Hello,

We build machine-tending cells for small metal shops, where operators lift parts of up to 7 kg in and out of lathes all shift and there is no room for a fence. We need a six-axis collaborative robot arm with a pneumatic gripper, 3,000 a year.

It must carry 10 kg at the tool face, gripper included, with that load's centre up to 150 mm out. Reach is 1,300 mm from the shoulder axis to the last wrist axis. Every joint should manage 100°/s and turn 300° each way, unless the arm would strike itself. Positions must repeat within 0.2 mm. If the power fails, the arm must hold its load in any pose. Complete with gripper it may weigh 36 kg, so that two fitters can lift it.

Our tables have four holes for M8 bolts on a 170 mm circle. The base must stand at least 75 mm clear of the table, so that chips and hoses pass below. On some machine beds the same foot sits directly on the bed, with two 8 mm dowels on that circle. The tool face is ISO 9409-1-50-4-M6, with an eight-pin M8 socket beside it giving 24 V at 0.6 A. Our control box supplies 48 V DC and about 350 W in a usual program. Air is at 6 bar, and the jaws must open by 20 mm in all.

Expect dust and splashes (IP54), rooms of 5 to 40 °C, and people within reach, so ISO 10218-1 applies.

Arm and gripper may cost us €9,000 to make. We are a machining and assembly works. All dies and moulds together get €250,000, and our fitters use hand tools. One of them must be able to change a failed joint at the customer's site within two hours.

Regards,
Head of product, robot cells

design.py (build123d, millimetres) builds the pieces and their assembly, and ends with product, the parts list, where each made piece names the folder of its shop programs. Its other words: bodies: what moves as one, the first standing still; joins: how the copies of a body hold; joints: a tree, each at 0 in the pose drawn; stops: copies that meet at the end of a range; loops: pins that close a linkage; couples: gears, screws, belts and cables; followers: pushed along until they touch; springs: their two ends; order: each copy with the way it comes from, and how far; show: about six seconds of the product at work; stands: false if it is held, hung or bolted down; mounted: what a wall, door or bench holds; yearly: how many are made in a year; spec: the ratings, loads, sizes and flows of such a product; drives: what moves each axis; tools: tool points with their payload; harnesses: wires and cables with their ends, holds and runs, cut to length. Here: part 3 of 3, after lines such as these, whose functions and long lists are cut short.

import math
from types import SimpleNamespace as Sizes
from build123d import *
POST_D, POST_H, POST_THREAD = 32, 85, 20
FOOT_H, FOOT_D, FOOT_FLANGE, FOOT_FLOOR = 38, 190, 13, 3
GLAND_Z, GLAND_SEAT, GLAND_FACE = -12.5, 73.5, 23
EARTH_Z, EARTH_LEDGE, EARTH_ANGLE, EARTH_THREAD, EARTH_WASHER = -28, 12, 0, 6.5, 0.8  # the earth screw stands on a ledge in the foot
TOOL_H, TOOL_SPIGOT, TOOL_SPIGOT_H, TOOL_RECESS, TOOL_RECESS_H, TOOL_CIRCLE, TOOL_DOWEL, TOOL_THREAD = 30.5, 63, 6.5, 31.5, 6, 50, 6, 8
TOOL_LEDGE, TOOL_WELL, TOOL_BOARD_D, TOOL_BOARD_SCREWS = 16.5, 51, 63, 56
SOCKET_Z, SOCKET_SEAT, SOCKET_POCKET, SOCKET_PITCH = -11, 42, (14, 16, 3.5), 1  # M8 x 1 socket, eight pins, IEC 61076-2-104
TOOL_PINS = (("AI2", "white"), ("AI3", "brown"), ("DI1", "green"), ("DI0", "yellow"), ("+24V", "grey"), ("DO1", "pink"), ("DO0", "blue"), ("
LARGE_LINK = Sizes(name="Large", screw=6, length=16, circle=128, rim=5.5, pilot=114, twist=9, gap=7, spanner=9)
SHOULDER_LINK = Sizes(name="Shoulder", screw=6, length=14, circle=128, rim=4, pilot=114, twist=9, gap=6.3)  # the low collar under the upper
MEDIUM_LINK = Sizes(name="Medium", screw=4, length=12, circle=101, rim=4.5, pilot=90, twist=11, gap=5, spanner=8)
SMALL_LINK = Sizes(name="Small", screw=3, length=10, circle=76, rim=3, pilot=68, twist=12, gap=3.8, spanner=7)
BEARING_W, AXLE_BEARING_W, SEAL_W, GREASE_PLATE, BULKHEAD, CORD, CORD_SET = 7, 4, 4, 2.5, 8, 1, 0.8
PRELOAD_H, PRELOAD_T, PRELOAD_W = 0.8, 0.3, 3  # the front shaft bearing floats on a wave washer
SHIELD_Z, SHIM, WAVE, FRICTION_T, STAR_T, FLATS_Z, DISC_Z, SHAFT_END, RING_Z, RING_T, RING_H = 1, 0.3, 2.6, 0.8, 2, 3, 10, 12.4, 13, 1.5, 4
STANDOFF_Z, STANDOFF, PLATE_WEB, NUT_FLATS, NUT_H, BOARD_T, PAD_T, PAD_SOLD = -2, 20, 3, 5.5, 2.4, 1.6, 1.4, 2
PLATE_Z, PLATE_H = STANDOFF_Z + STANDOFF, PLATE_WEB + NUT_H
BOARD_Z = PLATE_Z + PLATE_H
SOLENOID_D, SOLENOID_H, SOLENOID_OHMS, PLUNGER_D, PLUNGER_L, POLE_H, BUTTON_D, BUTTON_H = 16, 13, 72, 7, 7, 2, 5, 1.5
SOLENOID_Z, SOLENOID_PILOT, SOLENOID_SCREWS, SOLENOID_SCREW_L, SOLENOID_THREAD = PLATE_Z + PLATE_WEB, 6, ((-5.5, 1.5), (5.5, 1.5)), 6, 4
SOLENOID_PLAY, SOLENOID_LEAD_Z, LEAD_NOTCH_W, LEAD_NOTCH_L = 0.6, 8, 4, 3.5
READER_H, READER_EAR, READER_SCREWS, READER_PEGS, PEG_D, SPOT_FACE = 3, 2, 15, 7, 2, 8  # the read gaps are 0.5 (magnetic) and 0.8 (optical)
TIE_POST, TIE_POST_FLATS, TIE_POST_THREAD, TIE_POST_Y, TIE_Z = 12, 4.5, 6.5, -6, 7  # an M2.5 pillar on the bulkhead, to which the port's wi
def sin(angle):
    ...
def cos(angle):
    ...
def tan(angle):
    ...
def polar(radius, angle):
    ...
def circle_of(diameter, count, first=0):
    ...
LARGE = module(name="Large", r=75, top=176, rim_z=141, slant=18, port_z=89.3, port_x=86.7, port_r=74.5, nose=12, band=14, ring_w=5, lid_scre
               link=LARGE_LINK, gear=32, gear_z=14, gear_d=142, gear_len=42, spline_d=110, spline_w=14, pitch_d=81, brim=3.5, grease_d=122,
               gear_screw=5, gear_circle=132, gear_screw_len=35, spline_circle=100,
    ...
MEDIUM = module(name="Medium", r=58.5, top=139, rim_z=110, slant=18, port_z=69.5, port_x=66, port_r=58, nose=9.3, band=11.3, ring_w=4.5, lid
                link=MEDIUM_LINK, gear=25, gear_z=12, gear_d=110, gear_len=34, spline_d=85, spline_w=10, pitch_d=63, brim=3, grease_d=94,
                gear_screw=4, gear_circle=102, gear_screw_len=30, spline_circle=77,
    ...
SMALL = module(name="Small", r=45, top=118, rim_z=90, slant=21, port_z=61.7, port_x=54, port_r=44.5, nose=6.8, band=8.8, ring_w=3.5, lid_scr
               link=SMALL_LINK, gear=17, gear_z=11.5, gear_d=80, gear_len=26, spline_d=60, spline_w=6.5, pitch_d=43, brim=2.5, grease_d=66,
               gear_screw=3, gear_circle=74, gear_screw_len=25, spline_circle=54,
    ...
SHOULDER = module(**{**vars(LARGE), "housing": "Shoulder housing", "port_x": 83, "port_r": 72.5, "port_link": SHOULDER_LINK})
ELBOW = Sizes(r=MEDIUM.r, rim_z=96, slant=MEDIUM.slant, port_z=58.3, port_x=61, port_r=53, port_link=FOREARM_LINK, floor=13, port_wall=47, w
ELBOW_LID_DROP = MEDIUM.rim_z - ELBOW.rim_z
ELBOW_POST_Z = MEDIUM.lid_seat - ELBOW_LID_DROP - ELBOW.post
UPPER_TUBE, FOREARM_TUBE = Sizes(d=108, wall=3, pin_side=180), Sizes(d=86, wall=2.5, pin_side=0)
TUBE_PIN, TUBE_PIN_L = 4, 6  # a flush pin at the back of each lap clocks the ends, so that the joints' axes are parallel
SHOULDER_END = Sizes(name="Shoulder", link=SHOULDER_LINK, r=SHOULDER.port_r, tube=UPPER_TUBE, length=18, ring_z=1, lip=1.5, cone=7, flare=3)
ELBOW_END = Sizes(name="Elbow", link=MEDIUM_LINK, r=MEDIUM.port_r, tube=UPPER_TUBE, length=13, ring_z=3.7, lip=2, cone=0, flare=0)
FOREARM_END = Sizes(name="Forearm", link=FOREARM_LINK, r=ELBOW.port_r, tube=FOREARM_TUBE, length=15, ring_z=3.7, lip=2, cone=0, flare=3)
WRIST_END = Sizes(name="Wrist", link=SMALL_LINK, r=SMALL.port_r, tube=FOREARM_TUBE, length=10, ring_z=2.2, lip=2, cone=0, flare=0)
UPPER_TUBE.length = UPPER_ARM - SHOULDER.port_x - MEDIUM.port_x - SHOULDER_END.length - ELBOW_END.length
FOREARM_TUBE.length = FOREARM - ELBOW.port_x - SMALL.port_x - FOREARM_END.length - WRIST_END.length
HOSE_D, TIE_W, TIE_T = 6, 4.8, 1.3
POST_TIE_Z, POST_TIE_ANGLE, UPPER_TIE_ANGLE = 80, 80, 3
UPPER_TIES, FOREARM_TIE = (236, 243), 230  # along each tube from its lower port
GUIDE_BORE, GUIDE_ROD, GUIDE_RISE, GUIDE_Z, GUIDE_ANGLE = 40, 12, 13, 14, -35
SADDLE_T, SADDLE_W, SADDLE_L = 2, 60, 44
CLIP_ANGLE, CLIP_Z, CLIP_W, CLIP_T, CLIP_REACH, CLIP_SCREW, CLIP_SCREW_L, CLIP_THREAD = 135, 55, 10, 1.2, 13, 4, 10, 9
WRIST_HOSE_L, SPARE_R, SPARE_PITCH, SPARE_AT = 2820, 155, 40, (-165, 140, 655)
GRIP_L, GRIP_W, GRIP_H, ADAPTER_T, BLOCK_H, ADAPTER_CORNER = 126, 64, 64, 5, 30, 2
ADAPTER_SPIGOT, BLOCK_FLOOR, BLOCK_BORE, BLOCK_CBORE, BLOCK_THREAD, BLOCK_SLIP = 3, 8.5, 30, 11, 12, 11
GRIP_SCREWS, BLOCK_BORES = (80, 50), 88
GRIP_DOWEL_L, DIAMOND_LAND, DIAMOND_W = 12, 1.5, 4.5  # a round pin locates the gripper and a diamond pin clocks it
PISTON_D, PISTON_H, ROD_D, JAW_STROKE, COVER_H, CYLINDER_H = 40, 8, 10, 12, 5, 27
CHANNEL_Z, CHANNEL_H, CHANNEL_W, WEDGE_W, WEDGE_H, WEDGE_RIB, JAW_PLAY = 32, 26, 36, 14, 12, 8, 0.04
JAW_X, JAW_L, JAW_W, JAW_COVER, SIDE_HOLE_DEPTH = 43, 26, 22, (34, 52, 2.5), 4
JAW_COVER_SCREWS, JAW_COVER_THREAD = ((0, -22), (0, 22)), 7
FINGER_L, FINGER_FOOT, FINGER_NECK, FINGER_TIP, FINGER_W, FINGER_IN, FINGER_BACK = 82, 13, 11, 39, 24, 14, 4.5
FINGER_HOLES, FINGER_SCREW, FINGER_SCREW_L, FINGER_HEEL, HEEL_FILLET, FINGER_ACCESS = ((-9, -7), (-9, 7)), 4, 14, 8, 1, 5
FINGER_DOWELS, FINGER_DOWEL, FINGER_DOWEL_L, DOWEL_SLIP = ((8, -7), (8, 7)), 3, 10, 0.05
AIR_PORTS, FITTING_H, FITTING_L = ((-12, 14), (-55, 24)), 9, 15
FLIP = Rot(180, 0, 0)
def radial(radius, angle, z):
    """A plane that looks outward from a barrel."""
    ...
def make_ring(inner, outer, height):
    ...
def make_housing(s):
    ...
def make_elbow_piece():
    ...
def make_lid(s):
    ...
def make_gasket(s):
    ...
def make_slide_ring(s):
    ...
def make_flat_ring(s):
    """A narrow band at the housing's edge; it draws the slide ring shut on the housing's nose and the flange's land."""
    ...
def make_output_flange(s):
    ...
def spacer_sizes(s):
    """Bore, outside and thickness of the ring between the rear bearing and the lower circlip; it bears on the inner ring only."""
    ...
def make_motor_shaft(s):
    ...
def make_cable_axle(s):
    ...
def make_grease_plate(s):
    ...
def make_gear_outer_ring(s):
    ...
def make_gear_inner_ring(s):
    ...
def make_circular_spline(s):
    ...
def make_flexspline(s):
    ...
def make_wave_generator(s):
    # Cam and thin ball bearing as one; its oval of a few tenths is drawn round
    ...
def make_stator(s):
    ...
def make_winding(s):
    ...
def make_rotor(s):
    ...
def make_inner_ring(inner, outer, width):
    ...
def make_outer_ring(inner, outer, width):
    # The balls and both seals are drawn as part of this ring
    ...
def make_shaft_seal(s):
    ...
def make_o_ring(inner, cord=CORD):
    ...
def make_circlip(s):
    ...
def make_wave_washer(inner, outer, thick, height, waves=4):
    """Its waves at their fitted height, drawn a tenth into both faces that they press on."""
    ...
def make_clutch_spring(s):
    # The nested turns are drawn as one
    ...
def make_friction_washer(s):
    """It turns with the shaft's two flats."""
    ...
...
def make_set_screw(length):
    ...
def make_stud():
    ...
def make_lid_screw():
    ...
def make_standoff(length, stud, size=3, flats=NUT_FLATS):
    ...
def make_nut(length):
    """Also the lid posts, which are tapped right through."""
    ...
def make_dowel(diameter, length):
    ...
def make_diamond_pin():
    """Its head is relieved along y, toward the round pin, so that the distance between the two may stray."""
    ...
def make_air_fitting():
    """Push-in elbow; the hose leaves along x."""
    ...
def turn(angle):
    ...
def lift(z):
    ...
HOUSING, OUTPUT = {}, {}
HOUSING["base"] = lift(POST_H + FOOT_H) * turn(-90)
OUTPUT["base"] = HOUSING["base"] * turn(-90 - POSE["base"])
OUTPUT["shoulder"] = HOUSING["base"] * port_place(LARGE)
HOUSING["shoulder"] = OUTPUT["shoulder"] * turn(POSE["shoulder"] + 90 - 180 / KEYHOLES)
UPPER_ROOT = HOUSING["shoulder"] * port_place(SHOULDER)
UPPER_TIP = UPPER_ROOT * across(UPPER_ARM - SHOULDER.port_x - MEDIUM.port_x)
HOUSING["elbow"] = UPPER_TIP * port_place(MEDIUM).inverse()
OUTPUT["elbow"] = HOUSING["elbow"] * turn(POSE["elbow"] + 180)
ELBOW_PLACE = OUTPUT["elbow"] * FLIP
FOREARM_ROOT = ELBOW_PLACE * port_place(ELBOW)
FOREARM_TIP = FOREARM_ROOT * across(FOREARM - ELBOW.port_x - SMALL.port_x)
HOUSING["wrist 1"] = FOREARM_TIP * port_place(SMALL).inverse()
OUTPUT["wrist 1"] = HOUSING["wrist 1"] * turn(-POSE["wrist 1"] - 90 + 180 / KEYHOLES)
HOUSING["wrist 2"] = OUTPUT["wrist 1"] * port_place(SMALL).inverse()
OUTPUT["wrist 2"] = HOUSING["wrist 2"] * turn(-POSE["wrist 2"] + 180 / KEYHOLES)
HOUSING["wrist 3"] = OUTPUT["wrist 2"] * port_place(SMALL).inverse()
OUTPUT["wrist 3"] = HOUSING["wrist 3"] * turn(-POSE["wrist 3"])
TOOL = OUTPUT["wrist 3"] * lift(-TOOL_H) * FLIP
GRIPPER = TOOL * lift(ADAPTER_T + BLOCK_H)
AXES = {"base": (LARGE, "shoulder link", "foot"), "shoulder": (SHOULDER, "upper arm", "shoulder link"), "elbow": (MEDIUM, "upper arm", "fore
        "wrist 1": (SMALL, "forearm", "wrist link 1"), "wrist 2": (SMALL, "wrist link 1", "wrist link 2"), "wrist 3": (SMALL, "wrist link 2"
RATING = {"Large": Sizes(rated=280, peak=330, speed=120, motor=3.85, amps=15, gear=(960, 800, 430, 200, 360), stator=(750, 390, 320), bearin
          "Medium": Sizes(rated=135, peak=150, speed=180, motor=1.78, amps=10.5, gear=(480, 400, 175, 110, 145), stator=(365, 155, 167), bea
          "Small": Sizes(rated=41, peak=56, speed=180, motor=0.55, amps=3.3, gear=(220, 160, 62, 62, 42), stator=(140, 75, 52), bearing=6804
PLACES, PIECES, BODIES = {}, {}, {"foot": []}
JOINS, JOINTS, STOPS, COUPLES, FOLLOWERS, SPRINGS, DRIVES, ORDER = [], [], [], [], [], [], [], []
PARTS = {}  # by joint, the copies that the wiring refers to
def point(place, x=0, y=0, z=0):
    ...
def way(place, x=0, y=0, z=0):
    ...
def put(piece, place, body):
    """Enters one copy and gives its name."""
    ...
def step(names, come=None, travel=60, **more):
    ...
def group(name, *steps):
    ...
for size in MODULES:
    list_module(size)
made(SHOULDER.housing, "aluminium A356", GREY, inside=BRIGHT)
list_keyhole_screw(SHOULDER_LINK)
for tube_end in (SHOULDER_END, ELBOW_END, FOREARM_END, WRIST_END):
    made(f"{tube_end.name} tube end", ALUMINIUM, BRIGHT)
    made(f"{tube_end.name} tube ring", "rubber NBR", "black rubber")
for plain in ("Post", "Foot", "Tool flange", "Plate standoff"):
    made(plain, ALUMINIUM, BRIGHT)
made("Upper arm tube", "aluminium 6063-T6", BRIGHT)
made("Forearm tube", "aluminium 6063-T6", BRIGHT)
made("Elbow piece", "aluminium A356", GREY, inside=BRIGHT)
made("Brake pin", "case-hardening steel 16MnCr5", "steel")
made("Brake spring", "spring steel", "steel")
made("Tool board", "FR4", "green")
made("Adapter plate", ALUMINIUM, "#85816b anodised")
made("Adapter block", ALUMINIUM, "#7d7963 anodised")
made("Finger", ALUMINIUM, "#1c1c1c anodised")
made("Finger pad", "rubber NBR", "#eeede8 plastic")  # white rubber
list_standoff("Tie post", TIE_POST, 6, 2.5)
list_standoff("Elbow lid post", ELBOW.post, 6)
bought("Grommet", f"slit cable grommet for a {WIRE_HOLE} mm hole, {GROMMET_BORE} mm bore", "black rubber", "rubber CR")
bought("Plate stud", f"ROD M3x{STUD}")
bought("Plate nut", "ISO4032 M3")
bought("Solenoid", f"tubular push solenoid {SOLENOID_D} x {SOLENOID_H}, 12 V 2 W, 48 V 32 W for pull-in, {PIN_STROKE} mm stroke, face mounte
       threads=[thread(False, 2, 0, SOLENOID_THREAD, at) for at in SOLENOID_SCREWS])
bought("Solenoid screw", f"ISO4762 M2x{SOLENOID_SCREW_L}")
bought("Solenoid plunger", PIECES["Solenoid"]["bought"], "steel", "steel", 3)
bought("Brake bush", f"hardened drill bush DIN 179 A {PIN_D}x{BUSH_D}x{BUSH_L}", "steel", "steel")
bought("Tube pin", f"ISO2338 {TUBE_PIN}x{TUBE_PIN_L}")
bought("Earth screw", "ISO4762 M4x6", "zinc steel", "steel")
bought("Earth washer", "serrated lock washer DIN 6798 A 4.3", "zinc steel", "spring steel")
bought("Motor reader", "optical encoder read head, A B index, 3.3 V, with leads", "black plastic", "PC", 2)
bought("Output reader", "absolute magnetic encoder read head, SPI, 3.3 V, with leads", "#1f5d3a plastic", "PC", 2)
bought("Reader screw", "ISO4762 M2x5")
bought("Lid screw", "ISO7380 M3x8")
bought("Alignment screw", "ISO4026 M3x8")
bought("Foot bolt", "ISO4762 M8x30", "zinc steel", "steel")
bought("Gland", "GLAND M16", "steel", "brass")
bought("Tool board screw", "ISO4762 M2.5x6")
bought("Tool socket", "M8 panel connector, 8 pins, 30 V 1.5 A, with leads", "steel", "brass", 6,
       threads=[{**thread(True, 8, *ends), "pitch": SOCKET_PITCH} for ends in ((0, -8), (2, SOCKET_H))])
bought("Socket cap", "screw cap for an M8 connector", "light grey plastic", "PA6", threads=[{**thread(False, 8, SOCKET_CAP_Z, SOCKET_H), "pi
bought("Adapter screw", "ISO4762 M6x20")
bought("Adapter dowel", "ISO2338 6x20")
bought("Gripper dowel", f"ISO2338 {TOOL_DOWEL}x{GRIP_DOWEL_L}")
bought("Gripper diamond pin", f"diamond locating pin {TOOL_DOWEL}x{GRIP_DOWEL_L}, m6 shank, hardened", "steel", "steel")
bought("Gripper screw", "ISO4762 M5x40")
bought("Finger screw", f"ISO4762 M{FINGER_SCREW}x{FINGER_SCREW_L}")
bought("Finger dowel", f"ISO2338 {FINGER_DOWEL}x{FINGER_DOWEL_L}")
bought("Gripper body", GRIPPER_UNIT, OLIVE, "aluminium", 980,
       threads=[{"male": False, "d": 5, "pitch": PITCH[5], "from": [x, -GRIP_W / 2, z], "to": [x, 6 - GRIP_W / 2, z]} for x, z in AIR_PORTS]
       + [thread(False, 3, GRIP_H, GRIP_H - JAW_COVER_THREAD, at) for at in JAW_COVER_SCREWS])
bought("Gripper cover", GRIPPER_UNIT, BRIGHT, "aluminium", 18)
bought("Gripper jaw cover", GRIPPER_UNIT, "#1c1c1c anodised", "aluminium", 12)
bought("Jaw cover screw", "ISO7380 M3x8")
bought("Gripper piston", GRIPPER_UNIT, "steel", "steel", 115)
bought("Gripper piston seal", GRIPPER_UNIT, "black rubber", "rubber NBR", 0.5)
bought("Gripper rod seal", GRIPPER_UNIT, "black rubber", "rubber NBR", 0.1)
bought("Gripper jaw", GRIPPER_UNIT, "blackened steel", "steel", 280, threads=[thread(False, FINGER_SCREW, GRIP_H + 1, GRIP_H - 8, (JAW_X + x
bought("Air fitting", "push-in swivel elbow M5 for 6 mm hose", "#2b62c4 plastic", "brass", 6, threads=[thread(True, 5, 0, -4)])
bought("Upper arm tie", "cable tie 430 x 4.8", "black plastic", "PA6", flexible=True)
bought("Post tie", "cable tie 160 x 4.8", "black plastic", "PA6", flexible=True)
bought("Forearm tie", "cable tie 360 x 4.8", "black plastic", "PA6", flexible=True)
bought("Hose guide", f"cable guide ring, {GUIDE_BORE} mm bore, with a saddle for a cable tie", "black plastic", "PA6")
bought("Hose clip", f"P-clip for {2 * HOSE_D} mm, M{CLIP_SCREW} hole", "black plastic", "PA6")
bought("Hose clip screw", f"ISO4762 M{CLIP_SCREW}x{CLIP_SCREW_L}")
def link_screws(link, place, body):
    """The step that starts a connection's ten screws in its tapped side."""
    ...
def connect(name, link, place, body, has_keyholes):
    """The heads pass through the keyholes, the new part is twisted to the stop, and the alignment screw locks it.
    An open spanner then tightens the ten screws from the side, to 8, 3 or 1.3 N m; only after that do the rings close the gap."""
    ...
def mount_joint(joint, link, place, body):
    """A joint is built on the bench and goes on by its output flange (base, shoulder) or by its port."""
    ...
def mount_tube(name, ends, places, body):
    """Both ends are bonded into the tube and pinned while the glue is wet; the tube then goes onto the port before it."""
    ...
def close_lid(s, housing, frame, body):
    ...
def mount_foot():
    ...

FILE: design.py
def mount_tool_flange():
    place, inward = OUTPUT["wrist 3"], way(OUTPUT["wrist 3"], z=1)
    screws = [put(piece, place * Pos(*at, BOARD_T - TOOL_LEDGE), "tool") for piece, at in zip(("Tie post", "Tool board screw", "Tool board screw"), circle_of(TOOL_BOARD_SCREWS, 3, 90))]
    PARTS["tool"] = Sizes(tie_post=screws[0], last=screws[-1])
    socket_steps = [step(put(piece, place * radial(SOCKET_SEAT, 270, SOCKET_Z).location, "tool"), way(place, y=-1), 20) for piece in ("Tool socket", "Socket cap")]
    ORDER.extend([group("tool flange", step(put("Tool flange", place, "tool")), *socket_steps,
                        step(put("Tool board", place * lift(-TOOL_LEDGE), "tool"), inward, 30), step(screws, inward, 30), link_screws(SMALL_LINK, place, "tool")),
                  *connect("@tool flange", SMALL_LINK, place, "tool", False)])


def fitting_place(x, z):
    """z out of the gripper's front, x the way the hose leaves."""
    return GRIPPER * Location(Plane((x, -GRIP_W / 2, z), x_dir=(1, 0, 0), z_dir=(0, -1, 0)))


def mount_gripper():
    out = way(TOOL, z=1)
    dowel = put("Adapter dowel", TOOL * Pos(0, TOOL_CIRCLE / 2, -6), "tool")
    dowels = [put(pin, GRIPPER * Pos(0, side * TOOL_CIRCLE / 2, -GRIP_DOWEL_L / 2), "tool") for pin, side in (("Gripper dowel", -1), ("Gripper diamond pin", 1))]
    block, body, piston = put("Adapter block", TOOL * lift(ADAPTER_T), "tool"), put("Gripper body", GRIPPER, "tool"), put("Gripper piston", GRIPPER, "piston")
    unit = [body, piston, put("Gripper cover", GRIPPER, "tool"), put("Gripper jaw cover", GRIPPER, "tool"),
            put("Gripper piston seal", GRIPPER * lift(PISTON_Z + PISTON_H / 2), "piston"),
            put("Gripper rod seal", GRIPPER * lift((CYLINDER_H + CHANNEL_Z) / 2), "tool")]
    JOINS.extend([[dowel, "Tool flange-1", "press"], *([pin, block, "press"] for pin in dowels)])
    JOINTS.append({"name": "grip", "type": "slide", "on": "tool", "moves": "piston", "at": point(GRIPPER, z=PISTON_Z), "axis": out, "range": [0, JAW_STROKE]})
    STOPS.extend([{"joint": "grip", "at": 0, "between": [piston, "Gripper cover-1"]}, {"joint": "grip", "at": JAW_STROKE, "between": [piston, body]}])
    DRIVES.append({"joint": "grip", "by": [body, piston], "rated": 700, "peak": 750, "speed": 100})
    fingers = []
    for jaw, place in (("jaw 1", GRIPPER), ("jaw 2", GRIPPER * turn(180))):
        unit.append(put("Gripper jaw", place, jaw))
        root = place * Pos(JAW_X, 0, GRIP_H + 1)
        finger = put("Finger", root, jaw)
        pad = put("Finger pad", root * Location(Plane((-FINGER_IN, 0, (FINGER_TIP + FINGER_L) / 2), x_dir=(0, 0, 1), z_dir=(-1, 0, 0))), jaw)
        pins = [put("Finger dowel", root * Pos(*at, -FINGER_DOWEL_L / 2), jaw) for at in FINGER_DOWELS]
        JOINS.extend([[pad, finger, "glue"], *([pin, unit[-1], "press"] for pin in pins)])
        JOINTS.append({"name": jaw, "type": "slide", "on": "tool", "moves": jaw, "at": point(place, JAW_X, 0, CHANNEL_Z + CHANNEL_H / 2), "axis": way(place, x=-1), "range": [0, JAW_STROKE]})
        LOOPS.append({"between": [jaw, "piston"], "type": "slot", "at": point(place, 0, WEDGE_W / 2 + 2.5, WEDGE_Z), "axis": way(place, y=1), "along": way(place, x=1, z=1)})
        under_paddle = [[round(v * (FINGER_SCREW_L + 0.5), 3) for v in out], [round(v * 15, 3) for v in way(place, x=-1)]]
        fingers += [step(pins, out, 20), step(finger, out, 20), step([put("Finger screw", root * Pos(*at, FINGER_HEEL), jaw) for at in FINGER_HOLES], path=under_paddle),
                    step(pad, way(place, x=-1), 15)]
    corners = [(x * GRIP_SCREWS[0] / 2, y * GRIP_SCREWS[1] / 2) for x in (-1, 1) for y in (-1, 1)]
    ORDER.extend([step(dowel, out, 20), step(put("Adapter plate", TOOL, "tool"), out, 30), step(block, out, 30),
                  step([put("Adapter screw", TOOL * Pos(*at, ADAPTER_T + BLOCK_FLOOR), "tool") for at in circle_of(TOOL_CIRCLE, 4, 45)], out), step(dowels, out, 20),
                  step(unit, out, 30), step([put("Jaw cover screw", GRIPPER * Pos(*at, GRIP_H + JAW_COVER[2]), "tool") for at in JAW_COVER_SCREWS], out, 20),
                  step([put("Gripper screw", GRIPPER * Pos(*at, 30), "tool") for at in corners], out, 90), *fingers,
                  step([put("Air fitting", fitting_place(*at), "tool") for at in AIR_PORTS], way(TOOL, y=-1), 20)])


def behind(root, distance, angle):
    """On a tube's axis, with x toward the hoses, which lie at this angle from its back."""
    return Location(Plane(point(root, z=distance), x_dir=(0, 1, 0), z_dir=way(root, z=1))) * turn(angle)


LOOPS = []
mount_foot()
mount_joint("base", LARGE_LINK, OUTPUT["base"], "foot")
mount_joint("shoulder", LARGE_LINK, OUTPUT["shoulder"], "shoulder link")
mount_tube("Upper arm", (SHOULDER_END, ELBOW_END), (UPPER_ROOT, UPPER_TIP), "upper arm")
mount_joint("elbow", MEDIUM_LINK, UPPER_TIP, "upper arm")
ORDER.extend([group("elbow piece", step(put("Elbow piece", ELBOW_PLACE, "forearm")), link_screws(MEDIUM_LINK, OUTPUT["elbow"], "forearm"),
                    step([put("Elbow lid post", ELBOW_PLACE * Pos(*at, ELBOW_POST_Z), "forearm") for at in MEDIUM.posts], way(ELBOW_PLACE, z=1))),
              *connect("@elbow piece", MEDIUM_LINK, OUTPUT["elbow"], "forearm", False)])
mount_tube("Forearm", (FOREARM_END, WRIST_END), (FOREARM_ROOT, FOREARM_TIP), "forearm")
mount_joint("wrist 1", SMALL_LINK, FOREARM_TIP, "forearm")
mount_joint("wrist 2", SMALL_LINK, OUTPUT["wrist 1"], "wrist link 1")
mount_joint("wrist 3", SMALL_LINK, OUTPUT["wrist 2"], "wrist link 2")
mount_tool_flange()
for axis_name, (size, housing_body, _) in AXES.items():
    ORDER.append(step(PARTS[axis_name].grommet, in_place="opened"))
    close_lid(size, PARTS[axis_name].housing, HOUSING[axis_name], housing_body)
close_lid(MEDIUM, "Elbow piece-1", ELBOW_PLACE * lift(-ELBOW_LID_DROP), "forearm")
mount_gripper()
POST_TIE = Pos(*point(PLACES["Post"][2], z=POST_TIE_Z)) * turn(POST_TIE_ANGLE)
GUIDE, CLIP = behind(FOREARM_ROOT, FOREARM_TIE, GUIDE_ANGLE), ELBOW_PLACE * turn(CLIP_ANGLE) * lift(CLIP_Z)
TIES = [*(put("Upper arm tie", behind(UPPER_ROOT, z, UPPER_TIE_ANGLE), "upper arm") for z in UPPER_TIES), put("Forearm tie", GUIDE, "forearm"), put("Post tie", POST_TIE, "foot")]
JOINS.extend([tie, tube, "tie"] for tie, tube in zip(TIES, ("Upper arm tube-1", "Upper arm tube-1", "Forearm tube-1", "Post-3")))
JOINS.append([TIES[2], "Hose guide-1", "tie"])
ORDER.extend([step(put("Hose clip", CLIP, "forearm"), way(CLIP, x=1), 30),
              step(put("Hose clip screw", CLIP * radial(ELBOW.r + 2 * CLIP_T, 0, 0).location, "forearm"), way(CLIP, x=1), 30),
              step(put("Hose guide", GUIDE, "forearm"), way(GUIDE, x=1), 30), step(TIES, in_place="tied")])

# Rails:    48 V, 12.5 A (25 A peak), from the control box by the base cable, then from drive board to drive board (J1 at the axle, J2 at the port) to the tool board.
#           12 V, 0.2 A, and 3.3 V, 0.1 A, from U2 and U3 of each drive board. 24 V, 0.6 A, from U2 of the tool board to the tool socket.
# Bus:      RS-485 on a twisted pair beside the 48 V wires (J3 at the axle, J4 at the port).
# Motors:   each on the bridge Q1 to Q6 of its own board, by the motor leads on J5: 15 A large, 10.5 A medium, 3.3 A small; 17, 12 and 4.5 A at peak.
# Brakes:   each solenoid on Q7 and Q8 in series, by its leads on J6: 0.67 A to pull in, then pulsed down to 0.13 A. The joint jogs a little first, to take the load off the pin.
#           Without current the spring sets the pin.
# Encoders: the motor reader on J7 and the output reader on J8, both to U1. The accelerometer is U5 of the tool board.
# Stop:     the button is on the teach pendant. The drives brake the arm to rest, and the control box's safety board then cuts the 48 V, which sets the brakes.
# Earth:    the base cable's green-yellow core ends on the foot's earth screw, and its screen in the metal gland. The 48 V are a protected extra-low voltage.
# Twist:    through each joint the wires lie loose, and coil half a turn under the lid to their tie. A full turn each way asks about 60 % of what they bear:
#           AWG16, 1710 degrees a metre, over some 350 mm in base and shoulder; AWG22, 2990 degrees a metre, over some 210 mm in the wrists.
# Air:      two hoses at 6 bar from a valve under the table open and close the gripper.
HARNESSES = []
LEAD_WIRE = {"Large": "AWG16", "Medium": "AWG18", "Small": "AWG20"}
# Free lengths; those of the tails are for 48 V and bus.
MOTOR_LEADS, BRAKE_LEADS, READER_LEADS, SOCKET_LEADS = {"Large": 47, "Medium": 47, "Small": 50}, 26, (27, 22), 45
AXLE_TAILS = {"Large": (78, 98), "Medium": (72, 92), "Small": (46, 62)}
COIL = ((0.85, 35), (0.6, 75), (0.3, 120))  # under the lid, from the tie to the axis: share of the tie's radius, and degrees round the axis
PORT_TAILS = {"Large": (35, 48), "Medium": (33, 37), "Small": (30, 28)}
COIL_SLOPE = 50  # at which the wires lie against the lid post
FOOT_BOW = ((0, -28, -19), (0, -10, -24), (0, 0, -13))  # from the gland down and up into the base's axle
TOOL_TAILS = (40, 37)


def socket(joint, ref):
    return {"board": PARTS[joint].board, "ref": ref}


def board_top(s):
    return s.deck + BOARD_Z + BOARD_T


def unit_leads(name, after, unit, start, out, row, pitch, run, plug, wires):
    """The leads that a bought unit comes with, crimped into a plug; wires are (net, size and colour, amps)."""
    HARNESSES.append({"name": name, "after": after, "ends": {"unit": {"on": unit, "by": "lead", "at": start, "out": out, "row": row, "pitch": pitch}, "plug": plug},
                      "runs": [["unit", *run, "plug"]], "wires": [[net, f"unit.{k}", f"plug.{k}", wire, amps] for k, (net, wire, amps) in enumerate(wires, 1)]})


def wire_joint(joint):
    s, frame, parts, name = AXES[joint][0], HOUSING[joint], PARTS[joint], joint.capitalize()
    top = board_top(s)
    unit_leads(f"{name} motor", parts.last, parts.winding, point(frame, *s.lead_at, s.ceiling - 1), way(frame, z=1), way(frame, y=-1), s.lead_hole / 4.5,
               [MOTOR_LEADS[s.name], point(frame, *s.lead_at, s.deck + 2), point(frame, s.lead_way + 7, s.lead_at[1] + 1, top - 6)], {**socket(joint, "J5"), "fitted_in_place": True},
               [(phase, f"{LEAD_WIRE[s.name]} {colour} PTFE flex", RATING[s.name].amps) for phase, colour in zip("UVW", ("red", "white", "black"))])
    x, y = s.solenoid_at
    unit_leads(f"{name} brake", parts.last, parts.solenoid, point(frame, x, y - SOLENOID_D / 2, s.deck + SOLENOID_Z + SOLENOID_LEAD_Z), way(frame, y=-1), way(frame, x=1), 1,
               [BRAKE_LEADS, point(frame, x + 1, y - 13, top + 10)], socket(joint, "J6"), [("+48V", "AWG28 red PTFE", 0.17), ("BRAKE", "AWG28 black PTFE", 0.17)])
    heads = (("output reader", "J8", "+3V3A GND CS SCK MISO MOSI"), ("motor reader", "J7", "+3V3 GND ENC_A ENC_B ENC_Z"))
    for (head, ref, nets), copy, place, length in zip(heads, parts.readers, reader_places(s), READER_LEADS):
        place = frame * lift(s.deck + PLATE_Z - READER_H / 2) * place
        unit_leads(f"{name} {head}", parts.last, copy, point(place, 4), way(place, x=1), way(place, y=1), 1,
                   [length, point(frame, *polar(s.way_r + 4, board_sockets(s)[ref][1]), top - 4)], socket(joint, ref),
                   [(net, f"AWG30 {colour} PTFE", 0.03) for net, colour in zip(nets.split(), ("red", "black", "yellow", "green", "blue", "white"))])


def axle_side(joint):
    """Where a harness ends at a joint's axle: its sockets and tails, the tie on a lid post, the coil under the lid, and its way down the cable axle."""
    s, frame = AXES[joint][0], HOUSING[joint]
    top, radius, angle = board_top(s), s.lid_circle / 2 - beside_tie_post(s.bundle, NUT_FLATS), (2 * s.coil_post + 1) * 180 / s.lid_screws
    coil = [point(frame, *polar(share * radius, angle - back), top + s.coil_h) for share, back in COIL]
    bow = point(frame, *polar(0.8 * radius, angle + 25), top + 5)
    return Sizes(plugs=[socket(joint, "J1"), socket(joint, "J3")], lengths=AXLE_TAILS[s.name],
                 tails=[[bow, point(frame, -4, 12 + s.spread, top + 5)], [bow, point(frame, -9 - s.spread / 2, 4, top + 8)]],
                 hold={"tie": PARTS[joint].coil_post, "at": point(frame, *polar(radius, angle), top + s.coil_tie_h), "along": way(frame, *polar(cos(COIL_SLOPE), angle - 90), sin(COIL_SLOPE))},
                 way=[*coil, *(point(frame, z=z) for z in (top, s.deck / 2, 0))])


def beside_tie_post(bundle, flats=TIE_POST_FLATS):
    return (flats / cos(30) + bundle) / 2 + 0.2


def port_side(joint):
    """The same at a joint's side port: the tails pass the board's flat, and the wires are tied to the post under it."""
    s, frame = AXES[joint][0], HOUSING[joint]
    x, y = s.tie_at[0] + beside_tie_post(s.bundle), s.tie_at[1]
    return Sizes(plugs=[socket(joint, "J2"), socket(joint, "J4")], lengths=PORT_TAILS[s.name],
                 tails=[[point(frame, x + 0.5, (y + board_sockets(s)[ref][0][1]) / 2, board_top(s) - 3)] for ref in ("J2", "J4")],
                 hold={"tie": PARTS[joint].tie_post, "at": point(frame, x, y, s.deck + TIE_Z), "along": way(frame, z=-1)}, way=[])


def tool_side():
    """The wires curl over the tool board to the post that stands on one of its screws."""
    frame, z = OUTPUT["wrist 3"], BOARD_T - TOOL_LEDGE + TIE_Z
    return Sizes(plugs=[{"board": "Tool board-1", "ref": ref} for ref in ("J1", "J2")], lengths=TOOL_TAILS,
                 tails=[[point(frame, 9, 14, z), point(frame, 4, 4, z - 2)], [point(frame, 8, 16, z), point(frame, 1, 7, z - 2)]],
                 hold={"tie": PARTS["tool"].tie_post, "at": point(frame, 0, TOOL_BOARD_SCREWS / 2 - beside_tie_post(SMALL.bundle), z), "along": way(frame, x=-1)},
                 way=[point(frame, -13, 15, z), point(frame, -8, 4, z + 1)])


def tailed(harness, name, side, later=None):
    """Adds one side's two plugs, its hold, and the tails between them; later is the step after which this side is fitted."""
    when = {"after": later} if later else {}
    harness["holds"][name] = {**when, **side.hold}
    for pair, plug, length, tail in zip(("supply", "bus"), side.plugs, side.lengths, side.tails):
        harness["ends"][f"{name} {pair}"] = {**when, **plug}
        via = [name, length, *tail, f"{name} {pair}"]
        harness["runs"].append({"via": via, "cover": "twisted"} if pair == "bus" else via)


def supply_pair(size, amps, start, end):
    return [[net, f"{start}.{pin}", f"{end}.{pin}", f"{size} {colour} PTFE flex", amps] for net, pin, colour in (("GND", 1, "black"), ("+48V", 2, "red"))]


def bus_pair(start, end, first=1):
    """The pair stays twisted over its whole length."""
    return [[net, f"{start}.{first + k}", f"{end}.{1 + k}", f"AWG26 {colour} PTFE flex", 0.05] for k, (net, colour) in enumerate((("BUS_A", "blue"), ("BUS_B", "white")))]


def chain(name, after, start, between, end, size, amps, length, later=None, **cover):
    """48 V and the bus from one board to the next, as loose wires where they twist. They are tied at both ends, so that twist and weight never reach the crimps."""
    harness = {"name": f"{name} link", "after": after, "ends": {}, "holds": {},
               "runs": [{"via": ["near", length, *start.way, *(point(place) for place in between), *end.way[::-1], "far"], **cover}],
               "wires": supply_pair(size, amps, "near supply", "far supply") + bus_pair("near bus", "far bus")}
    tailed(harness, "near", start)
    tailed(harness, "far", end, later)
    HARNESSES.append(harness)


def wire_base():
    """While the foot is open, the cable's free end is threaded out through the gland and the earth core screwed down."""
    foot, base = OUTPUT["base"], axle_side("base")
    gland = foot * radial(GLAND_SEAT, 270, GLAND_Z).location  # z outward, x up
    inward, floor = way(gland, z=-1), -POST_H - FOOT_H - GLAND_Z
    harness = {
        "name": "Base cable", "after": "Earth screw-1",
        "ends": {"box": {"by": "open", "at": point(gland, floor, 0, 96), "out": [0, 0, 1]}, "strip": {"by": "strip", "at": point(gland, z=-22), "along": inward},
                 "earth": {"on": "Earth screw-1", "by": "ring M4", "at": point(foot, *EARTH_AT, EARTH_Z + EARTH_WASHER), "out": way(foot, x=-1), "row": [0, 0, 1]}},
        "holds": {"gland": {"by": "Gland-1", "at": point(gland, z=12), "along": inward}},
        "runs": [["box", 170, point(gland, -21, 0, 76), "gland", 34, "strip"], ["strip", 85, "earth"],
                 ["strip", 376, *(point(foot, *at) for at in FOOT_BOW), *base.way[::-1], "base"]],
        # The cable has three cores of 1.5 mm2 and a twisted pair of 0.14 mm2
        "cables": [{"kind": "5x1.5 screened grey cable", "d": 9, "from": "box", "to": "strip",
                    "cores": [["GND", "1", "1", "black", 12.5], ["+48V", "2", "2", "red", 12.5], ["BUS_A", "3", "3", "blue 0.14 mm2", 0.05], ["BUS_B", "4", "4", "white 0.14 mm2", 0.05],
                              ["PE", "5", "5", "green-yellow", 0]]}],
        "wires": [*supply_pair("AWG16", 12.5, "strip", "base supply"), *bus_pair("strip", "base bus", 3), ["PE", "strip.5", "earth.1", "1.5 mm2 green-yellow"]]}
    tailed(harness, "base", base, "Alignment screw-1")
    HARNESSES.append(harness)


def wire_tool_socket():
    place = OUTPUT["wrist 3"] * radial(SOCKET_SEAT, 270, SOCKET_Z).location
    service_loop = [point(OUTPUT["wrist 3"], *at) for at in ((5, -22, -7), (10, -27, -8), (5, -31, -10), (0, -26, -12.5))]
    unit_leads("Tool socket", PARTS["tool"].last, "Tool socket-1", point(place, z=-8), way(place, z=-1), way(place, y=-1), 0.8, [SOCKET_LEADS, *service_loop],
               {"board": "Tool board-1", "ref": "J3", "fitted_in_place": True},
               [(net, f"AWG30 {colour} PTFE", 0.6 if net in ("+24V", "GND") else 0.3) for net, colour in TOOL_PINS])


def lay_hoses():
    """The hoses bring their own slack for every joint's whole travel. A loop behind the base serves base and shoulder, and a curl behind the upper arm the elbow.
    The wrists draw theirs through the guide ring from the loop under the forearm and the spare turn behind the elbow, which springs back."""
    fittings = [fitting_place(*at) for at in AIR_PORTS]
    upper_tie = behind(UPPER_ROOT, UPPER_TIES[0], UPPER_TIE_ANGLE)
    foot_loop = [[45, -35, 55], [100, -30, 65], [135, 25, 60], [105, 70, 50], [45, 90, 40]]
    base_loop = [[-35, 125, 220], [-85, 230, 385], [-130, 380, 320], [-120, 380, 145], [-60, 240, 80], [-25, 130, 160], [-20, 110, 280], [-10, 70, 390], [10, -30, 470]]  # it stands behind the base
    # The curl lies flat in the gap between upper arm and forearm, so that the folding forearm passes it
    elbow_curl = [[-110, -112, 540], [-150, -108, 525], [-170, -105, 490], [-155, -104, 445], [-105, -103, 430], [-65, -102, 470], [-65, -102, 535], [-95, -108, 635], [-130, -110, 720], [-150, -95, 760]]
    spare_turn = [[-162, 10, 775], *([round(SPARE_AT[0] + SPARE_PITCH * k / 6), round(SPARE_AT[1] + SPARE_R * sin(45 + 60 * k)), round(SPARE_AT[2] + SPARE_R * cos(45 + 60 * k))] for k in range(7))]
    hanging_loop = [[-120, 215, 520], [-85, 110, 455], [-20, 35, 455], [50, 5, 465], [95, 10, 500], [120, 15, 545], [130, 20, 590], [145, 15, 655], [160, 10, 720]]
    wrist_loop = [[245, -10, 785], [290, -60, 780], [330, -95, 750], [350, -120, 695], [340, -145, 630], [335, -155, 565], [375, -150, 535], [425, -145, 520], [465, -140, 520], [510, -145, 530]]
    HARNESSES.append({
        "name": "Air hoses",
        "ends": {"valve": {"by": "open", "at": [20, -25, 0], "out": [0.25, -0.1, 0.95]},
                 **{end: {"on": f"Air fitting-{k}", "by": "fitting", "at": point(place, FITTING_L, 0, FITTING_H), "out": way(place, x=1)} for k, (end, place) in enumerate(zip(("open", "close"), fittings), 1)}},
        "holds": {"fork": {"at": point(fittings[0], FITTING_L + 28, 4, FITTING_H), "along": way(fittings[0], x=-1)},
                  "post tie": {"by": TIES[3], "at": point(POST_TIE, POST_D / 2 + HOSE_D + 0.3), "along": way(POST_TIE, y=tan(33), z=1)},
                  "upper tie": {"by": TIES[0], "at": point(upper_tie, UPPER_TUBE.d / 2 + HOSE_D + 0.3), "along": way(upper_tie, y=sin(80), z=cos(80))},
                  "elbow clip": {"by": "Hose clip-1", "at": point(CLIP, *CLIP_EYE), "along": way(CLIP, z=1)}},
        "runs": [["valve", 370, *foot_loop, "post tie", 1600, *base_loop, "upper tie", 700, *elbow_curl, "elbow clip",
                  WRIST_HOSE_L, *spare_turn, *hanging_loop, point(GUIDE * GUIDE_RING), *wrist_loop, "fork", 28.5, "open"],
                 ["fork", 72, "close"]],
        "cables": [{"kind": "blue PU hose 6x4", "d": HOSE_D, "from": "valve", "to": end} for end in ("open", "close")]})


for axis_name in AXES:
    wire_joint(axis_name)
wire_base()
IN_UPPER_ARM = [UPPER_ROOT * lift(10), UPPER_ROOT * lift(UPPER_TUBE.length / 2), UPPER_TIP * lift(10) * FLIP]
IN_FOREARM = [ELBOW_PLACE * Pos(14, 0, ELBOW.port_z - 14), FOREARM_ROOT, FOREARM_ROOT * lift(FOREARM_TUBE.length / 2), FOREARM_TIP * lift(10) * FLIP]
IN_BASE_PORT = [HOUSING["base"] * Pos(*at) for at in ((62, -20, 92), (63, -14, 77), (67, -2, 78), (73, 0, 87))]  # a loop, which spreads the shoulder's twist
chain("Shoulder", "Alignment screw-1", port_side("base"), IN_BASE_PORT, axle_side("shoulder"), "AWG16", 10, 348, "Alignment screw-2")
chain("Upper arm", "Alignment screw-2", port_side("shoulder"), IN_UPPER_ARM, port_side("elbow"), "AWG16", 7, 575, "Alignment screw-4", cover="braid")
chain("Forearm", "Alignment screw-7", axle_side("elbow"), IN_FOREARM, port_side("wrist 1"), "AWG20", 4.5, 823)
chain("Wrist 2", PARTS["wrist 2"].last, port_side("wrist 2"), [], axle_side("wrist 1"), "AWG22", 3, 207, "Alignment screw-8")
chain("Wrist 3", PARTS["wrist 3"].last, port_side("wrist 3"), [], axle_side("wrist 2"), "AWG22", 2, 207, "Alignment screw-9")
chain("Tool", PARTS["wrist 3"].last, axle_side("wrist 3"), [], tool_side(), "AWG22", 0.5, 214)
wire_tool_socket()
lay_hoses()

if __name__ == "__main__":
    def copies(name, piece):
        return [place * piece for place in PLACES[name]]

    assembly = Compound(children=[
        *copies("Post", make_post()),  # Post
        *copies("Foot", make_foot()),  # Foot
        *copies("Foot bolt", make_cap_screw(8, 30)),  # Foot bolt
        *copies("Gland", make_gland()),  # Gland
        *copies("Earth washer", make_ring(4.3, 8, EARTH_WASHER)),  # Earth washer
        *copies("Earth screw", make_cap_screw(4, 6)),  # Earth screw
        *copies("Large housing", make_housing(LARGE)),  # Large housing
        *copies("Shoulder housing", make_housing(SHOULDER)),  # Shoulder housing
        *copies("Large lid", make_lid(LARGE)),  # Large lid
        *copies("Large gasket", make_gasket(LARGE)),  # Large gasket
        *copies("Large slide ring", make_slide_ring(LARGE)),  # Large slide ring
        *copies("Large flat ring", make_flat_ring(LARGE)),  # Large flat ring
        *copies("Large output flange", make_output_flange(LARGE)),  # Large output flange
        *copies("Large cable axle", make_cable_axle(LARGE)),  # Large cable axle
        *copies("Large motor shaft", make_motor_shaft(LARGE)),  # Large motor shaft
        *copies("Large grease plate", make_grease_plate(LARGE)),  # Large grease plate
        *copies("Large heat plate", make_heat_plate(LARGE)),  # Large heat plate
        *copies("Large brake star", make_brake_star(LARGE)),  # Large brake star
        *copies("Large drive board", make_drive_board(LARGE)),  # Large drive board
        *copies("Large gear outer ring", make_gear_outer_ring(LARGE)),  # Large gear outer ring
        *copies("Large gear inner ring", make_gear_inner_ring(LARGE)),  # Large gear inner ring
        *copies("Large circular spline", make_circular_spline(LARGE)),  # Large circular spline
        *copies("Large flexspline", make_flexspline(LARGE)),  # Large flexspline
        *copies("Large wave generator", make_wave_generator(LARGE)),  # Large wave generator
        *copies("Large stator", make_stator(LARGE)),  # Large stator
        *copies("Large winding", make_winding(LARGE)),  # Large winding
        *copies("Large rotor", make_rotor(LARGE)),  # Large rotor
        *copies("Large shaft bearing inner", make_inner_ring(LARGE.shaft, LARGE.bearing_d, BEARING_W)),  # Large shaft bearing inner
        *copies("Large shaft bearing outer", make_outer_ring(LARGE.shaft, LARGE.bearing_d, BEARING_W)),  # Large shaft bearing outer
        *copies("Large axle bearing inner", make_inner_ring(LARGE.axle, LARGE.axle_bearing, AXLE_BEARING_W)),  # Large axle bearing inner
        *copies("Large axle bearing outer", make_outer_ring(LARGE.axle, LARGE.axle_bearing, AXLE_BEARING_W)),  # Large axle bearing outer
        *copies("Large shaft seal", make_shaft_seal(LARGE)),  # Large shaft seal
        *copies("Large flange O-ring", make_o_ring(LARGE.pitch_d + 3)),  # Large flange O-ring
        *copies("Large plate O-ring", make_o_ring(LARGE.grease_d - 2.5)),  # Large plate O-ring
        *copies("Large gear screw", make_cap_screw(LARGE.gear_screw, LARGE.gear_screw_len)),  # Large gear screw
        *copies("Large flange screw", make_cap_screw(LARGE.gear_screw, LARGE.gear_screw_len)),  # Large flange screw
        *copies("Large keyhole screw", make_keyhole_screw(LARGE.link)),  # Large keyhole screw
        *copies("Large bearing spacer", make_ring(*spacer_sizes(LARGE))),  # Large bearing spacer
        *copies("Large circlip", make_circlip(LARGE)),  # Large circlip
        *copies("Large shim", make_ring(LARGE.shaft + 0.1, LARGE.shim_d, SHIM)),  # Large shim
        *copies("Large wave washer", make_clutch_spring(LARGE)),  # Large wave washer
        *copies("Large friction washer", make_friction_washer(LARGE)),  # Large friction washer
        *copies("Large preload washer", make_wave_washer(LARGE.bearing_d - 0.5 - 2 * PRELOAD_W, LARGE.bearing_d - 0.5, PRELOAD_T, PRELOAD_H)),  # Large preload washer
        *copies("Large encoder disc", make_encoder_disc(LARGE)),  # Large encoder disc
        *copies("Large encoder ring", make_encoder_ring(LARGE)),  # Large encoder ring
        *copies("Large thermal pad", make_thermal_pad(LARGE)),  # Large thermal pad
        *copies("Large lid post", make_nut(LARGE.lid_post)),  # Large lid post
        *copies("Medium housing", make_housing(MEDIUM)),  # Medium housing
        *copies("Medium lid", make_lid(MEDIUM)),  # Medium lid
        *copies("Medium gasket", make_gasket(MEDIUM)),  # Medium gasket
        *copies("Medium slide ring", make_slide_ring(MEDIUM)),  # Medium slide ring
        *copies("Medium flat ring", make_flat_ring(MEDIUM)),  # Medium flat ring
        *copies("Medium output flange", make_output_flange(MEDIUM)),  # Medium output flange
        *copies("Medium cable axle", make_cable_axle(MEDIUM)),  # Medium cable axle
        *copies("Medium motor shaft", make_motor_shaft(MEDIUM)),  # Medium motor shaft
        *copies("Medium grease plate", make_grease_plate(MEDIUM)),  # Medium grease plate
        *copies("Medium heat plate", make_heat_plate(MEDIUM)),  # Medium heat plate
        *copies("Medium brake star", make_brake_star(MEDIUM)),  # Medium brake star
        *copies("Medium drive board", make_drive_board(MEDIUM)),  # Medium drive board
        *copies("Medium gear outer ring", make_gear_outer_ring(MEDIUM)),  # Medium gear outer ring
        *copies("Medium gear inner ring", make_gear_inner_ring(MEDIUM)),  # Medium gear inner ring
        *copies("Medium circular spline", make_circular_spline(MEDIUM)),  # Medium circular spline
        *copies("Medium flexspline", make_flexspline(MEDIUM)),  # Medium flexspline
        *copies("Medium wave generator", make_wave_generator(MEDIUM)),  # Medium wave generator
        *copies("Medium stator", make_stator(MEDIUM)),  # Medium stator
        *copies("Medium winding", make_winding(MEDIUM)),  # Medium winding
        *copies("Medium rotor", make_rotor(MEDIUM)),  # Medium rotor
        *copies("Medium shaft bearing inner", make_inner_ring(MEDIUM.shaft, MEDIUM.bearing_d, BEARING_W)),  # Medium shaft bearing inner
        *copies("Medium shaft bearing outer", make_outer_ring(MEDIUM.shaft, MEDIUM.bearing_d, BEARING_W)),  # Medium shaft bearing outer
        *copies("Medium axle bearing inner", make_inner_ring(MEDIUM.axle, MEDIUM.axle_bearing, AXLE_BEARING_W)),  # Medium axle bearing inner
        *copies("Medium axle bearing outer", make_outer_ring(MEDIUM.axle, MEDIUM.axle_bearing, AXLE_BEARING_W)),  # Medium axle bearing outer
        *copies("Medium shaft seal", make_shaft_seal(MEDIUM)),  # Medium shaft seal
        *copies("Medium flange O-ring", make_o_ring(MEDIUM.pitch_d + 3)),  # Medium flange O-ring
        *copies("Medium plate O-ring", make_o_ring(MEDIUM.grease_d - 2.5)),  # Medium plate O-ring
        *copies("Medium gear screw", make_cap_screw(MEDIUM.gear_screw, MEDIUM.gear_screw_len)),  # Medium gear screw
        *copies("Medium flange screw", make_cap_screw(MEDIUM.gear_screw, MEDIUM.gear_screw_len)),  # Medium flange screw
        *copies("Medium keyhole screw", make_keyhole_screw(MEDIUM.link)),  # Medium keyhole screw
        *copies("Medium bearing spacer", make_ring(*spacer_sizes(MEDIUM))),  # Medium bearing spacer
        *copies("Medium circlip", make_circlip(MEDIUM)),  # Medium circlip
        *copies("Medium shim", make_ring(MEDIUM.shaft + 0.1, MEDIUM.shim_d, SHIM)),  # Medium shim
        *copies("Medium wave washer", make_clutch_spring(MEDIUM)),  # Medium wave washer
        *copies("Medium friction washer", make_friction_washer(MEDIUM)),  # Medium friction washer
        *copies("Medium preload washer", make_wave_washer(MEDIUM.bearing_d - 0.5 - 2 * PRELOAD_W, MEDIUM.bearing_d - 0.5, PRELOAD_T, PRELOAD_H)),  # Medium preload washer
        *copies("Medium encoder disc", make_encoder_disc(MEDIUM)),  # Medium encoder disc
        *copies("Medium encoder ring", make_encoder_ring(MEDIUM)),  # Medium encoder ring
        *copies("Medium thermal pad", make_thermal_pad(MEDIUM)),  # Medium thermal pad
        *copies("Medium lid post", make_nut(MEDIUM.lid_post)),  # Medium lid post
        *copies("Small housing", make_housing(SMALL)),  # Small housing
        *copies("Small lid", make_lid(SMALL)),  # Small lid
        *copies("Small gasket", make_gasket(SMALL)),  # Small gasket
        *copies("Small slide ring", make_slide_ring(SMALL)),  # Small slide ring
        *copies("Small flat ring", make_flat_ring(SMALL)),  # Small flat ring
        *copies("Small output flange", make_output_flange(SMALL)),  # Small output flange
        *copies("Small cable axle", make_cable_axle(SMALL)),  # Small cable axle
        *copies("Small motor shaft", make_motor_shaft(SMALL)),  # Small motor shaft
        *copies("Small grease plate", make_grease_plate(SMALL)),  # Small grease plate
        *copies("Small heat plate", make_heat_plate(SMALL)),  # Small heat plate
        *copies("Small brake star", make_brake_star(SMALL)),  # Small brake star
        *copies("Small drive board", make_drive_board(SMALL)),  # Small drive board
        *copies("Small gear outer ring", make_gear_outer_ring(SMALL)),  # Small gear outer ring
        *copies("Small gear inner ring", make_gear_inner_ring(SMALL)),  # Small gear inner ring
        *copies("Small circular spline", make_circular_spline(SMALL)),  # Small circular spline
        *copies("Small flexspline", make_flexspline(SMALL)),  # Small flexspline
        *copies("Small wave generator", make_wave_generator(SMALL)),  # Small wave generator
        *copies("Small stator", make_stator(SMALL)),  # Small stator
        *copies("Small winding", make_winding(SMALL)),  # Small winding
        *copies("Small rotor", make_rotor(SMALL)),  # Small rotor
        *copies("Small shaft bearing inner", make_inner_ring(SMALL.shaft, SMALL.bearing_d, BEARING_W)),  # Small shaft bearing inner
        *copies("Small shaft bearing outer", make_outer_ring(SMALL.shaft, SMALL.bearing_d, BEARING_W)),  # Small shaft bearing outer
        *copies("Small axle bearing inner", make_inner_ring(SMALL.axle, SMALL.axle_bearing, AXLE_BEARING_W)),  # Small axle bearing inner
        *copies("Small axle bearing outer", make_outer_ring(SMALL.axle, SMALL.axle_bearing, AXLE_BEARING_W)),  # Small axle bearing outer
        *copies("Small shaft seal", make_shaft_seal(SMALL)),  # Small shaft seal
        *copies("Small flange O-ring", make_o_ring(SMALL.pitch_d + 3)),  # Small flange O-ring
        *copies("Small plate O-ring", make_o_ring(SMALL.grease_d - 2.5)),  # Small plate O-ring
        *copies("Small gear screw", make_cap_screw(SMALL.gear_screw, SMALL.gear_screw_len)),  # Small gear screw
        *copies("Small flange screw", make_cap_screw(SMALL.gear_screw, SMALL.gear_screw_len)),  # Small flange screw
        *copies("Small keyhole screw", make_keyhole_screw(SMALL.link)),  # Small keyhole screw
        *copies("Small bearing spacer", make_ring(*spacer_sizes(SMALL))),  # Small bearing spacer
        *copies("Small circlip", make_circlip(SMALL)),  # Small circlip
        *copies("Small shim", make_ring(SMALL.shaft + 0.1, SMALL.shim_d, SHIM)),  # Small shim
        *copies("Small wave washer", make_clutch_spring(SMALL)),  # Small wave washer
        *copies("Small friction washer", make_friction_washer(SMALL)),  # Small friction washer
        *copies("Small preload washer", make_wave_washer(SMALL.bearing_d - 0.5 - 2 * PRELOAD_W, SMALL.bearing_d - 0.5, PRELOAD_T, PRELOAD_H)),  # Small preload washer
        *copies("Small encoder disc", make_encoder_disc(SMALL)),  # Small encoder disc
        *copies("Small encoder ring", make_encoder_ring(SMALL)),  # Small encoder ring
        *copies("Small thermal pad", make_thermal_pad(SMALL)),  # Small thermal pad
        *copies("Small lid post", make_nut(SMALL.lid_post)),  # Small lid post
        *copies("Brake pin", make_brake_pin()),  # Brake pin
        *copies("Brake bush", make_brake_bush()),  # Brake bush
        *copies("Brake spring", make_brake_spring()),  # Brake spring
        *copies("Solenoid", make_solenoid()),  # Solenoid
        *copies("Solenoid plunger", make_plunger()),  # Solenoid plunger
        *copies("Solenoid screw", make_cap_screw(2, SOLENOID_SCREW_L)),  # Solenoid screw
        *copies("Motor reader", make_motor_reader()),  # Motor reader
        *copies("Output reader", make_output_reader()),  # Output reader
        *copies("Reader screw", make_cap_screw(2, 5)),  # Reader screw
        *copies("Grommet", make_grommet()),  # Grommet
        *copies("Plate standoff", make_plate_standoff()),  # Plate standoff
        *copies("Plate stud", make_stud()),  # Plate stud
        *copies("Plate nut", make_nut(NUT_H)),  # Plate nut
        *copies("Lid screw", make_lid_screw()),  # Lid screw
        *copies("Alignment screw", make_set_screw(8)),  # Alignment screw
        *copies("Upper arm tube", make_tube(UPPER_TUBE)),  # Upper arm tube
        *copies("Forearm tube", make_tube(FOREARM_TUBE)),  # Forearm tube
        *copies("Tube pin", make_dowel(TUBE_PIN, TUBE_PIN_L)),  # Tube pin
        *copies("Shoulder tube end", make_tube_end(SHOULDER_END)),  # Shoulder tube end
        *copies("Shoulder keyhole screw", make_keyhole_screw(SHOULDER_LINK)),  # Shoulder keyhole screw
        *copies("Shoulder tube ring", make_tube_ring(SHOULDER_END)),  # Shoulder tube ring
        *copies("Elbow tube end", make_tube_end(ELBOW_END)),  # Elbow tube end
        *copies("Elbow tube ring", make_tube_ring(ELBOW_END)),  # Elbow tube ring
        *copies("Forearm tube end", make_tube_end(FOREARM_END)),  # Forearm tube end
        *copies("Forearm tube ring", make_tube_ring(FOREARM_END)),  # Forearm tube ring
        *copies("Wrist tube end", make_tube_end(WRIST_END)),  # Wrist tube end
        *copies("Wrist tube ring", make_tube_ring(WRIST_END)),  # Wrist tube ring
        *copies("Elbow piece", make_elbow_piece()),  # Elbow piece
        *copies("Elbow lid post", make_standoff(ELBOW.post, 6)),  # Elbow lid post
        *copies("Tool flange", make_tool_flange()),  # Tool flange
        *copies("Tool board", make_tool_board()),  # Tool board
        *copies("Tool board screw", make_cap_screw(2.5, 6)),  # Tool board screw
        *copies("Tie post", make_standoff(TIE_POST, 6, 2.5, TIE_POST_FLATS)),  # Tie post
        *copies("Tool socket", make_tool_socket()),  # Tool socket
        *copies("Socket cap", make_socket_cap()),  # Socket cap
        *copies("Adapter plate", make_adapter_plate()),  # Adapter plate
        *copies("Adapter block", make_adapter_block()),  # Adapter block
        *copies("Adapter screw", make_cap_screw(6, 20)),  # Adapter screw
        *copies("Adapter dowel", make_dowel(TOOL_DOWEL, 20)),  # Adapter dowel
        *copies("Gripper dowel", make_dowel(TOOL_DOWEL, GRIP_DOWEL_L)),  # Gripper dowel
        *copies("Gripper diamond pin", make_diamond_pin()),  # Gripper diamond pin
        *copies("Gripper screw", make_cap_screw(5, 40)),  # Gripper screw
        *copies("Gripper body", make_gripper_body()),  # Gripper body
        *copies("Gripper cover", make_gripper_cover()),  # Gripper cover
        *copies("Gripper jaw cover", make_jaw_cover()),  # Gripper jaw cover
        *copies("Jaw cover screw", make_lid_screw()),  # Jaw cover screw

        *copies("Gripper piston", make_gripper_piston()),  # Gripper piston
        *copies("Gripper piston seal", make_o_ring(PISTON_D - 3.6, 2)),  # Gripper piston seal
        *copies("Gripper rod seal", make_o_ring(ROD_D - 0.3, 1.5)),  # Gripper rod seal
        *copies("Gripper jaw", make_gripper_jaw()),  # Gripper jaw
        *copies("Finger", make_finger()),  # Finger
        *copies("Finger pad", make_finger_pad()),  # Finger pad
        *copies("Finger screw", make_cap_screw(FINGER_SCREW, FINGER_SCREW_L)),  # Finger screw
        *copies("Finger dowel", make_dowel(FINGER_DOWEL, FINGER_DOWEL_L)),  # Finger dowel
        *copies("Air fitting", make_air_fitting()),  # Air fitting
        *copies("Upper arm tie", make_hose_tie(UPPER_TUBE, HOSE_D, 2 * HOSE_D + 0.3, 195 - UPPER_TIE_ANGLE)),  # Upper arm tie
        *copies("Forearm tie", make_hose_tie(FOREARM_TUBE, SADDLE_R, SADDLE_T, 75 - GUIDE_ANGLE)),  # Forearm tie
        *copies("Post tie", make_hose_tie(Sizes(d=POST_D), HOSE_D, 2 * HOSE_D + 0.3, 180)),  # Post tie
        *copies("Hose guide", make_hose_guide()),  # Hose guide
        *copies("Hose clip", make_hose_clip()),  # Hose clip
        *copies("Hose clip screw", make_cap_screw(CLIP_SCREW, CLIP_SCREW_L)),  # Hose clip screw
    ])

product = {
    "name": "Six-axis collaborative robot arm, 10 kg, 1300 mm, with pneumatic gripper",
    "yearly": 3000,
    "pieces": PIECES,
    "bodies": BODIES,
    "joins": JOINS,
    "joints": JOINTS,
    "stops": STOPS,
    "loops": LOOPS,
    "couples": COUPLES,
    "followers": FOLLOWERS,
    "springs": SPRINGS,
    "drives": DRIVES,
    "tools": [{"on": "Tool flange-1", "at": point(TOOL), "payload_kg": 10}],
    "harnesses": HARNESSES,
    "order": ORDER,
    "show": [{"move": {"base": -20, "shoulder": -18, "elbow": 2, "wrist 1": -10, "wrist 2": -13, "wrist 3": -24}, "seconds": 1.4},
             {"move": {"grip": JAW_STROKE}, "seconds": 0.4},
             {"move": {"base": 8, "shoulder": -8, "elbow": 18, "wrist 1": -36, "wrist 2": 10, "wrist 3": 10}, "seconds": 1.3},
             {"move": {"base": 35, "shoulder": -26, "elbow": 14, "wrist 1": -14, "wrist 2": -13, "wrist 3": 40}, "seconds": 1.3},
             {"move": {"grip": 0}, "seconds": 0.4},
             {"move": {"base": 0, "shoulder": 0, "elbow": 0, "wrist 1": 0, "wrist 2": 0, "wrist 3": 0}, "seconds": 1.4}],
    "stands": False,
    "mounted": [f"Post-{k}" for k in range(1, 5)],
    "spec": {"grams": 32100, "volts": 48, "watts": 350, "ip": 54, "mates": [["Tool flange-1", "PCD 50"], ["Foot-1", "PCD 170"]],
             "loads": [{"in": "Gripper body-1", "bar": 6}],
             "flows": [{"of": "air", "bar": 6, "in": point(fitting_place(*port), FITTING_L - 3, 0, FITTING_H), "out": point(GRIPPER, -14, 0, room), "bore": 1.5}
                       for port, room in zip(AIR_PORTS, (CYLINDER_H - 4, COVER_H + 0.5))]},
}
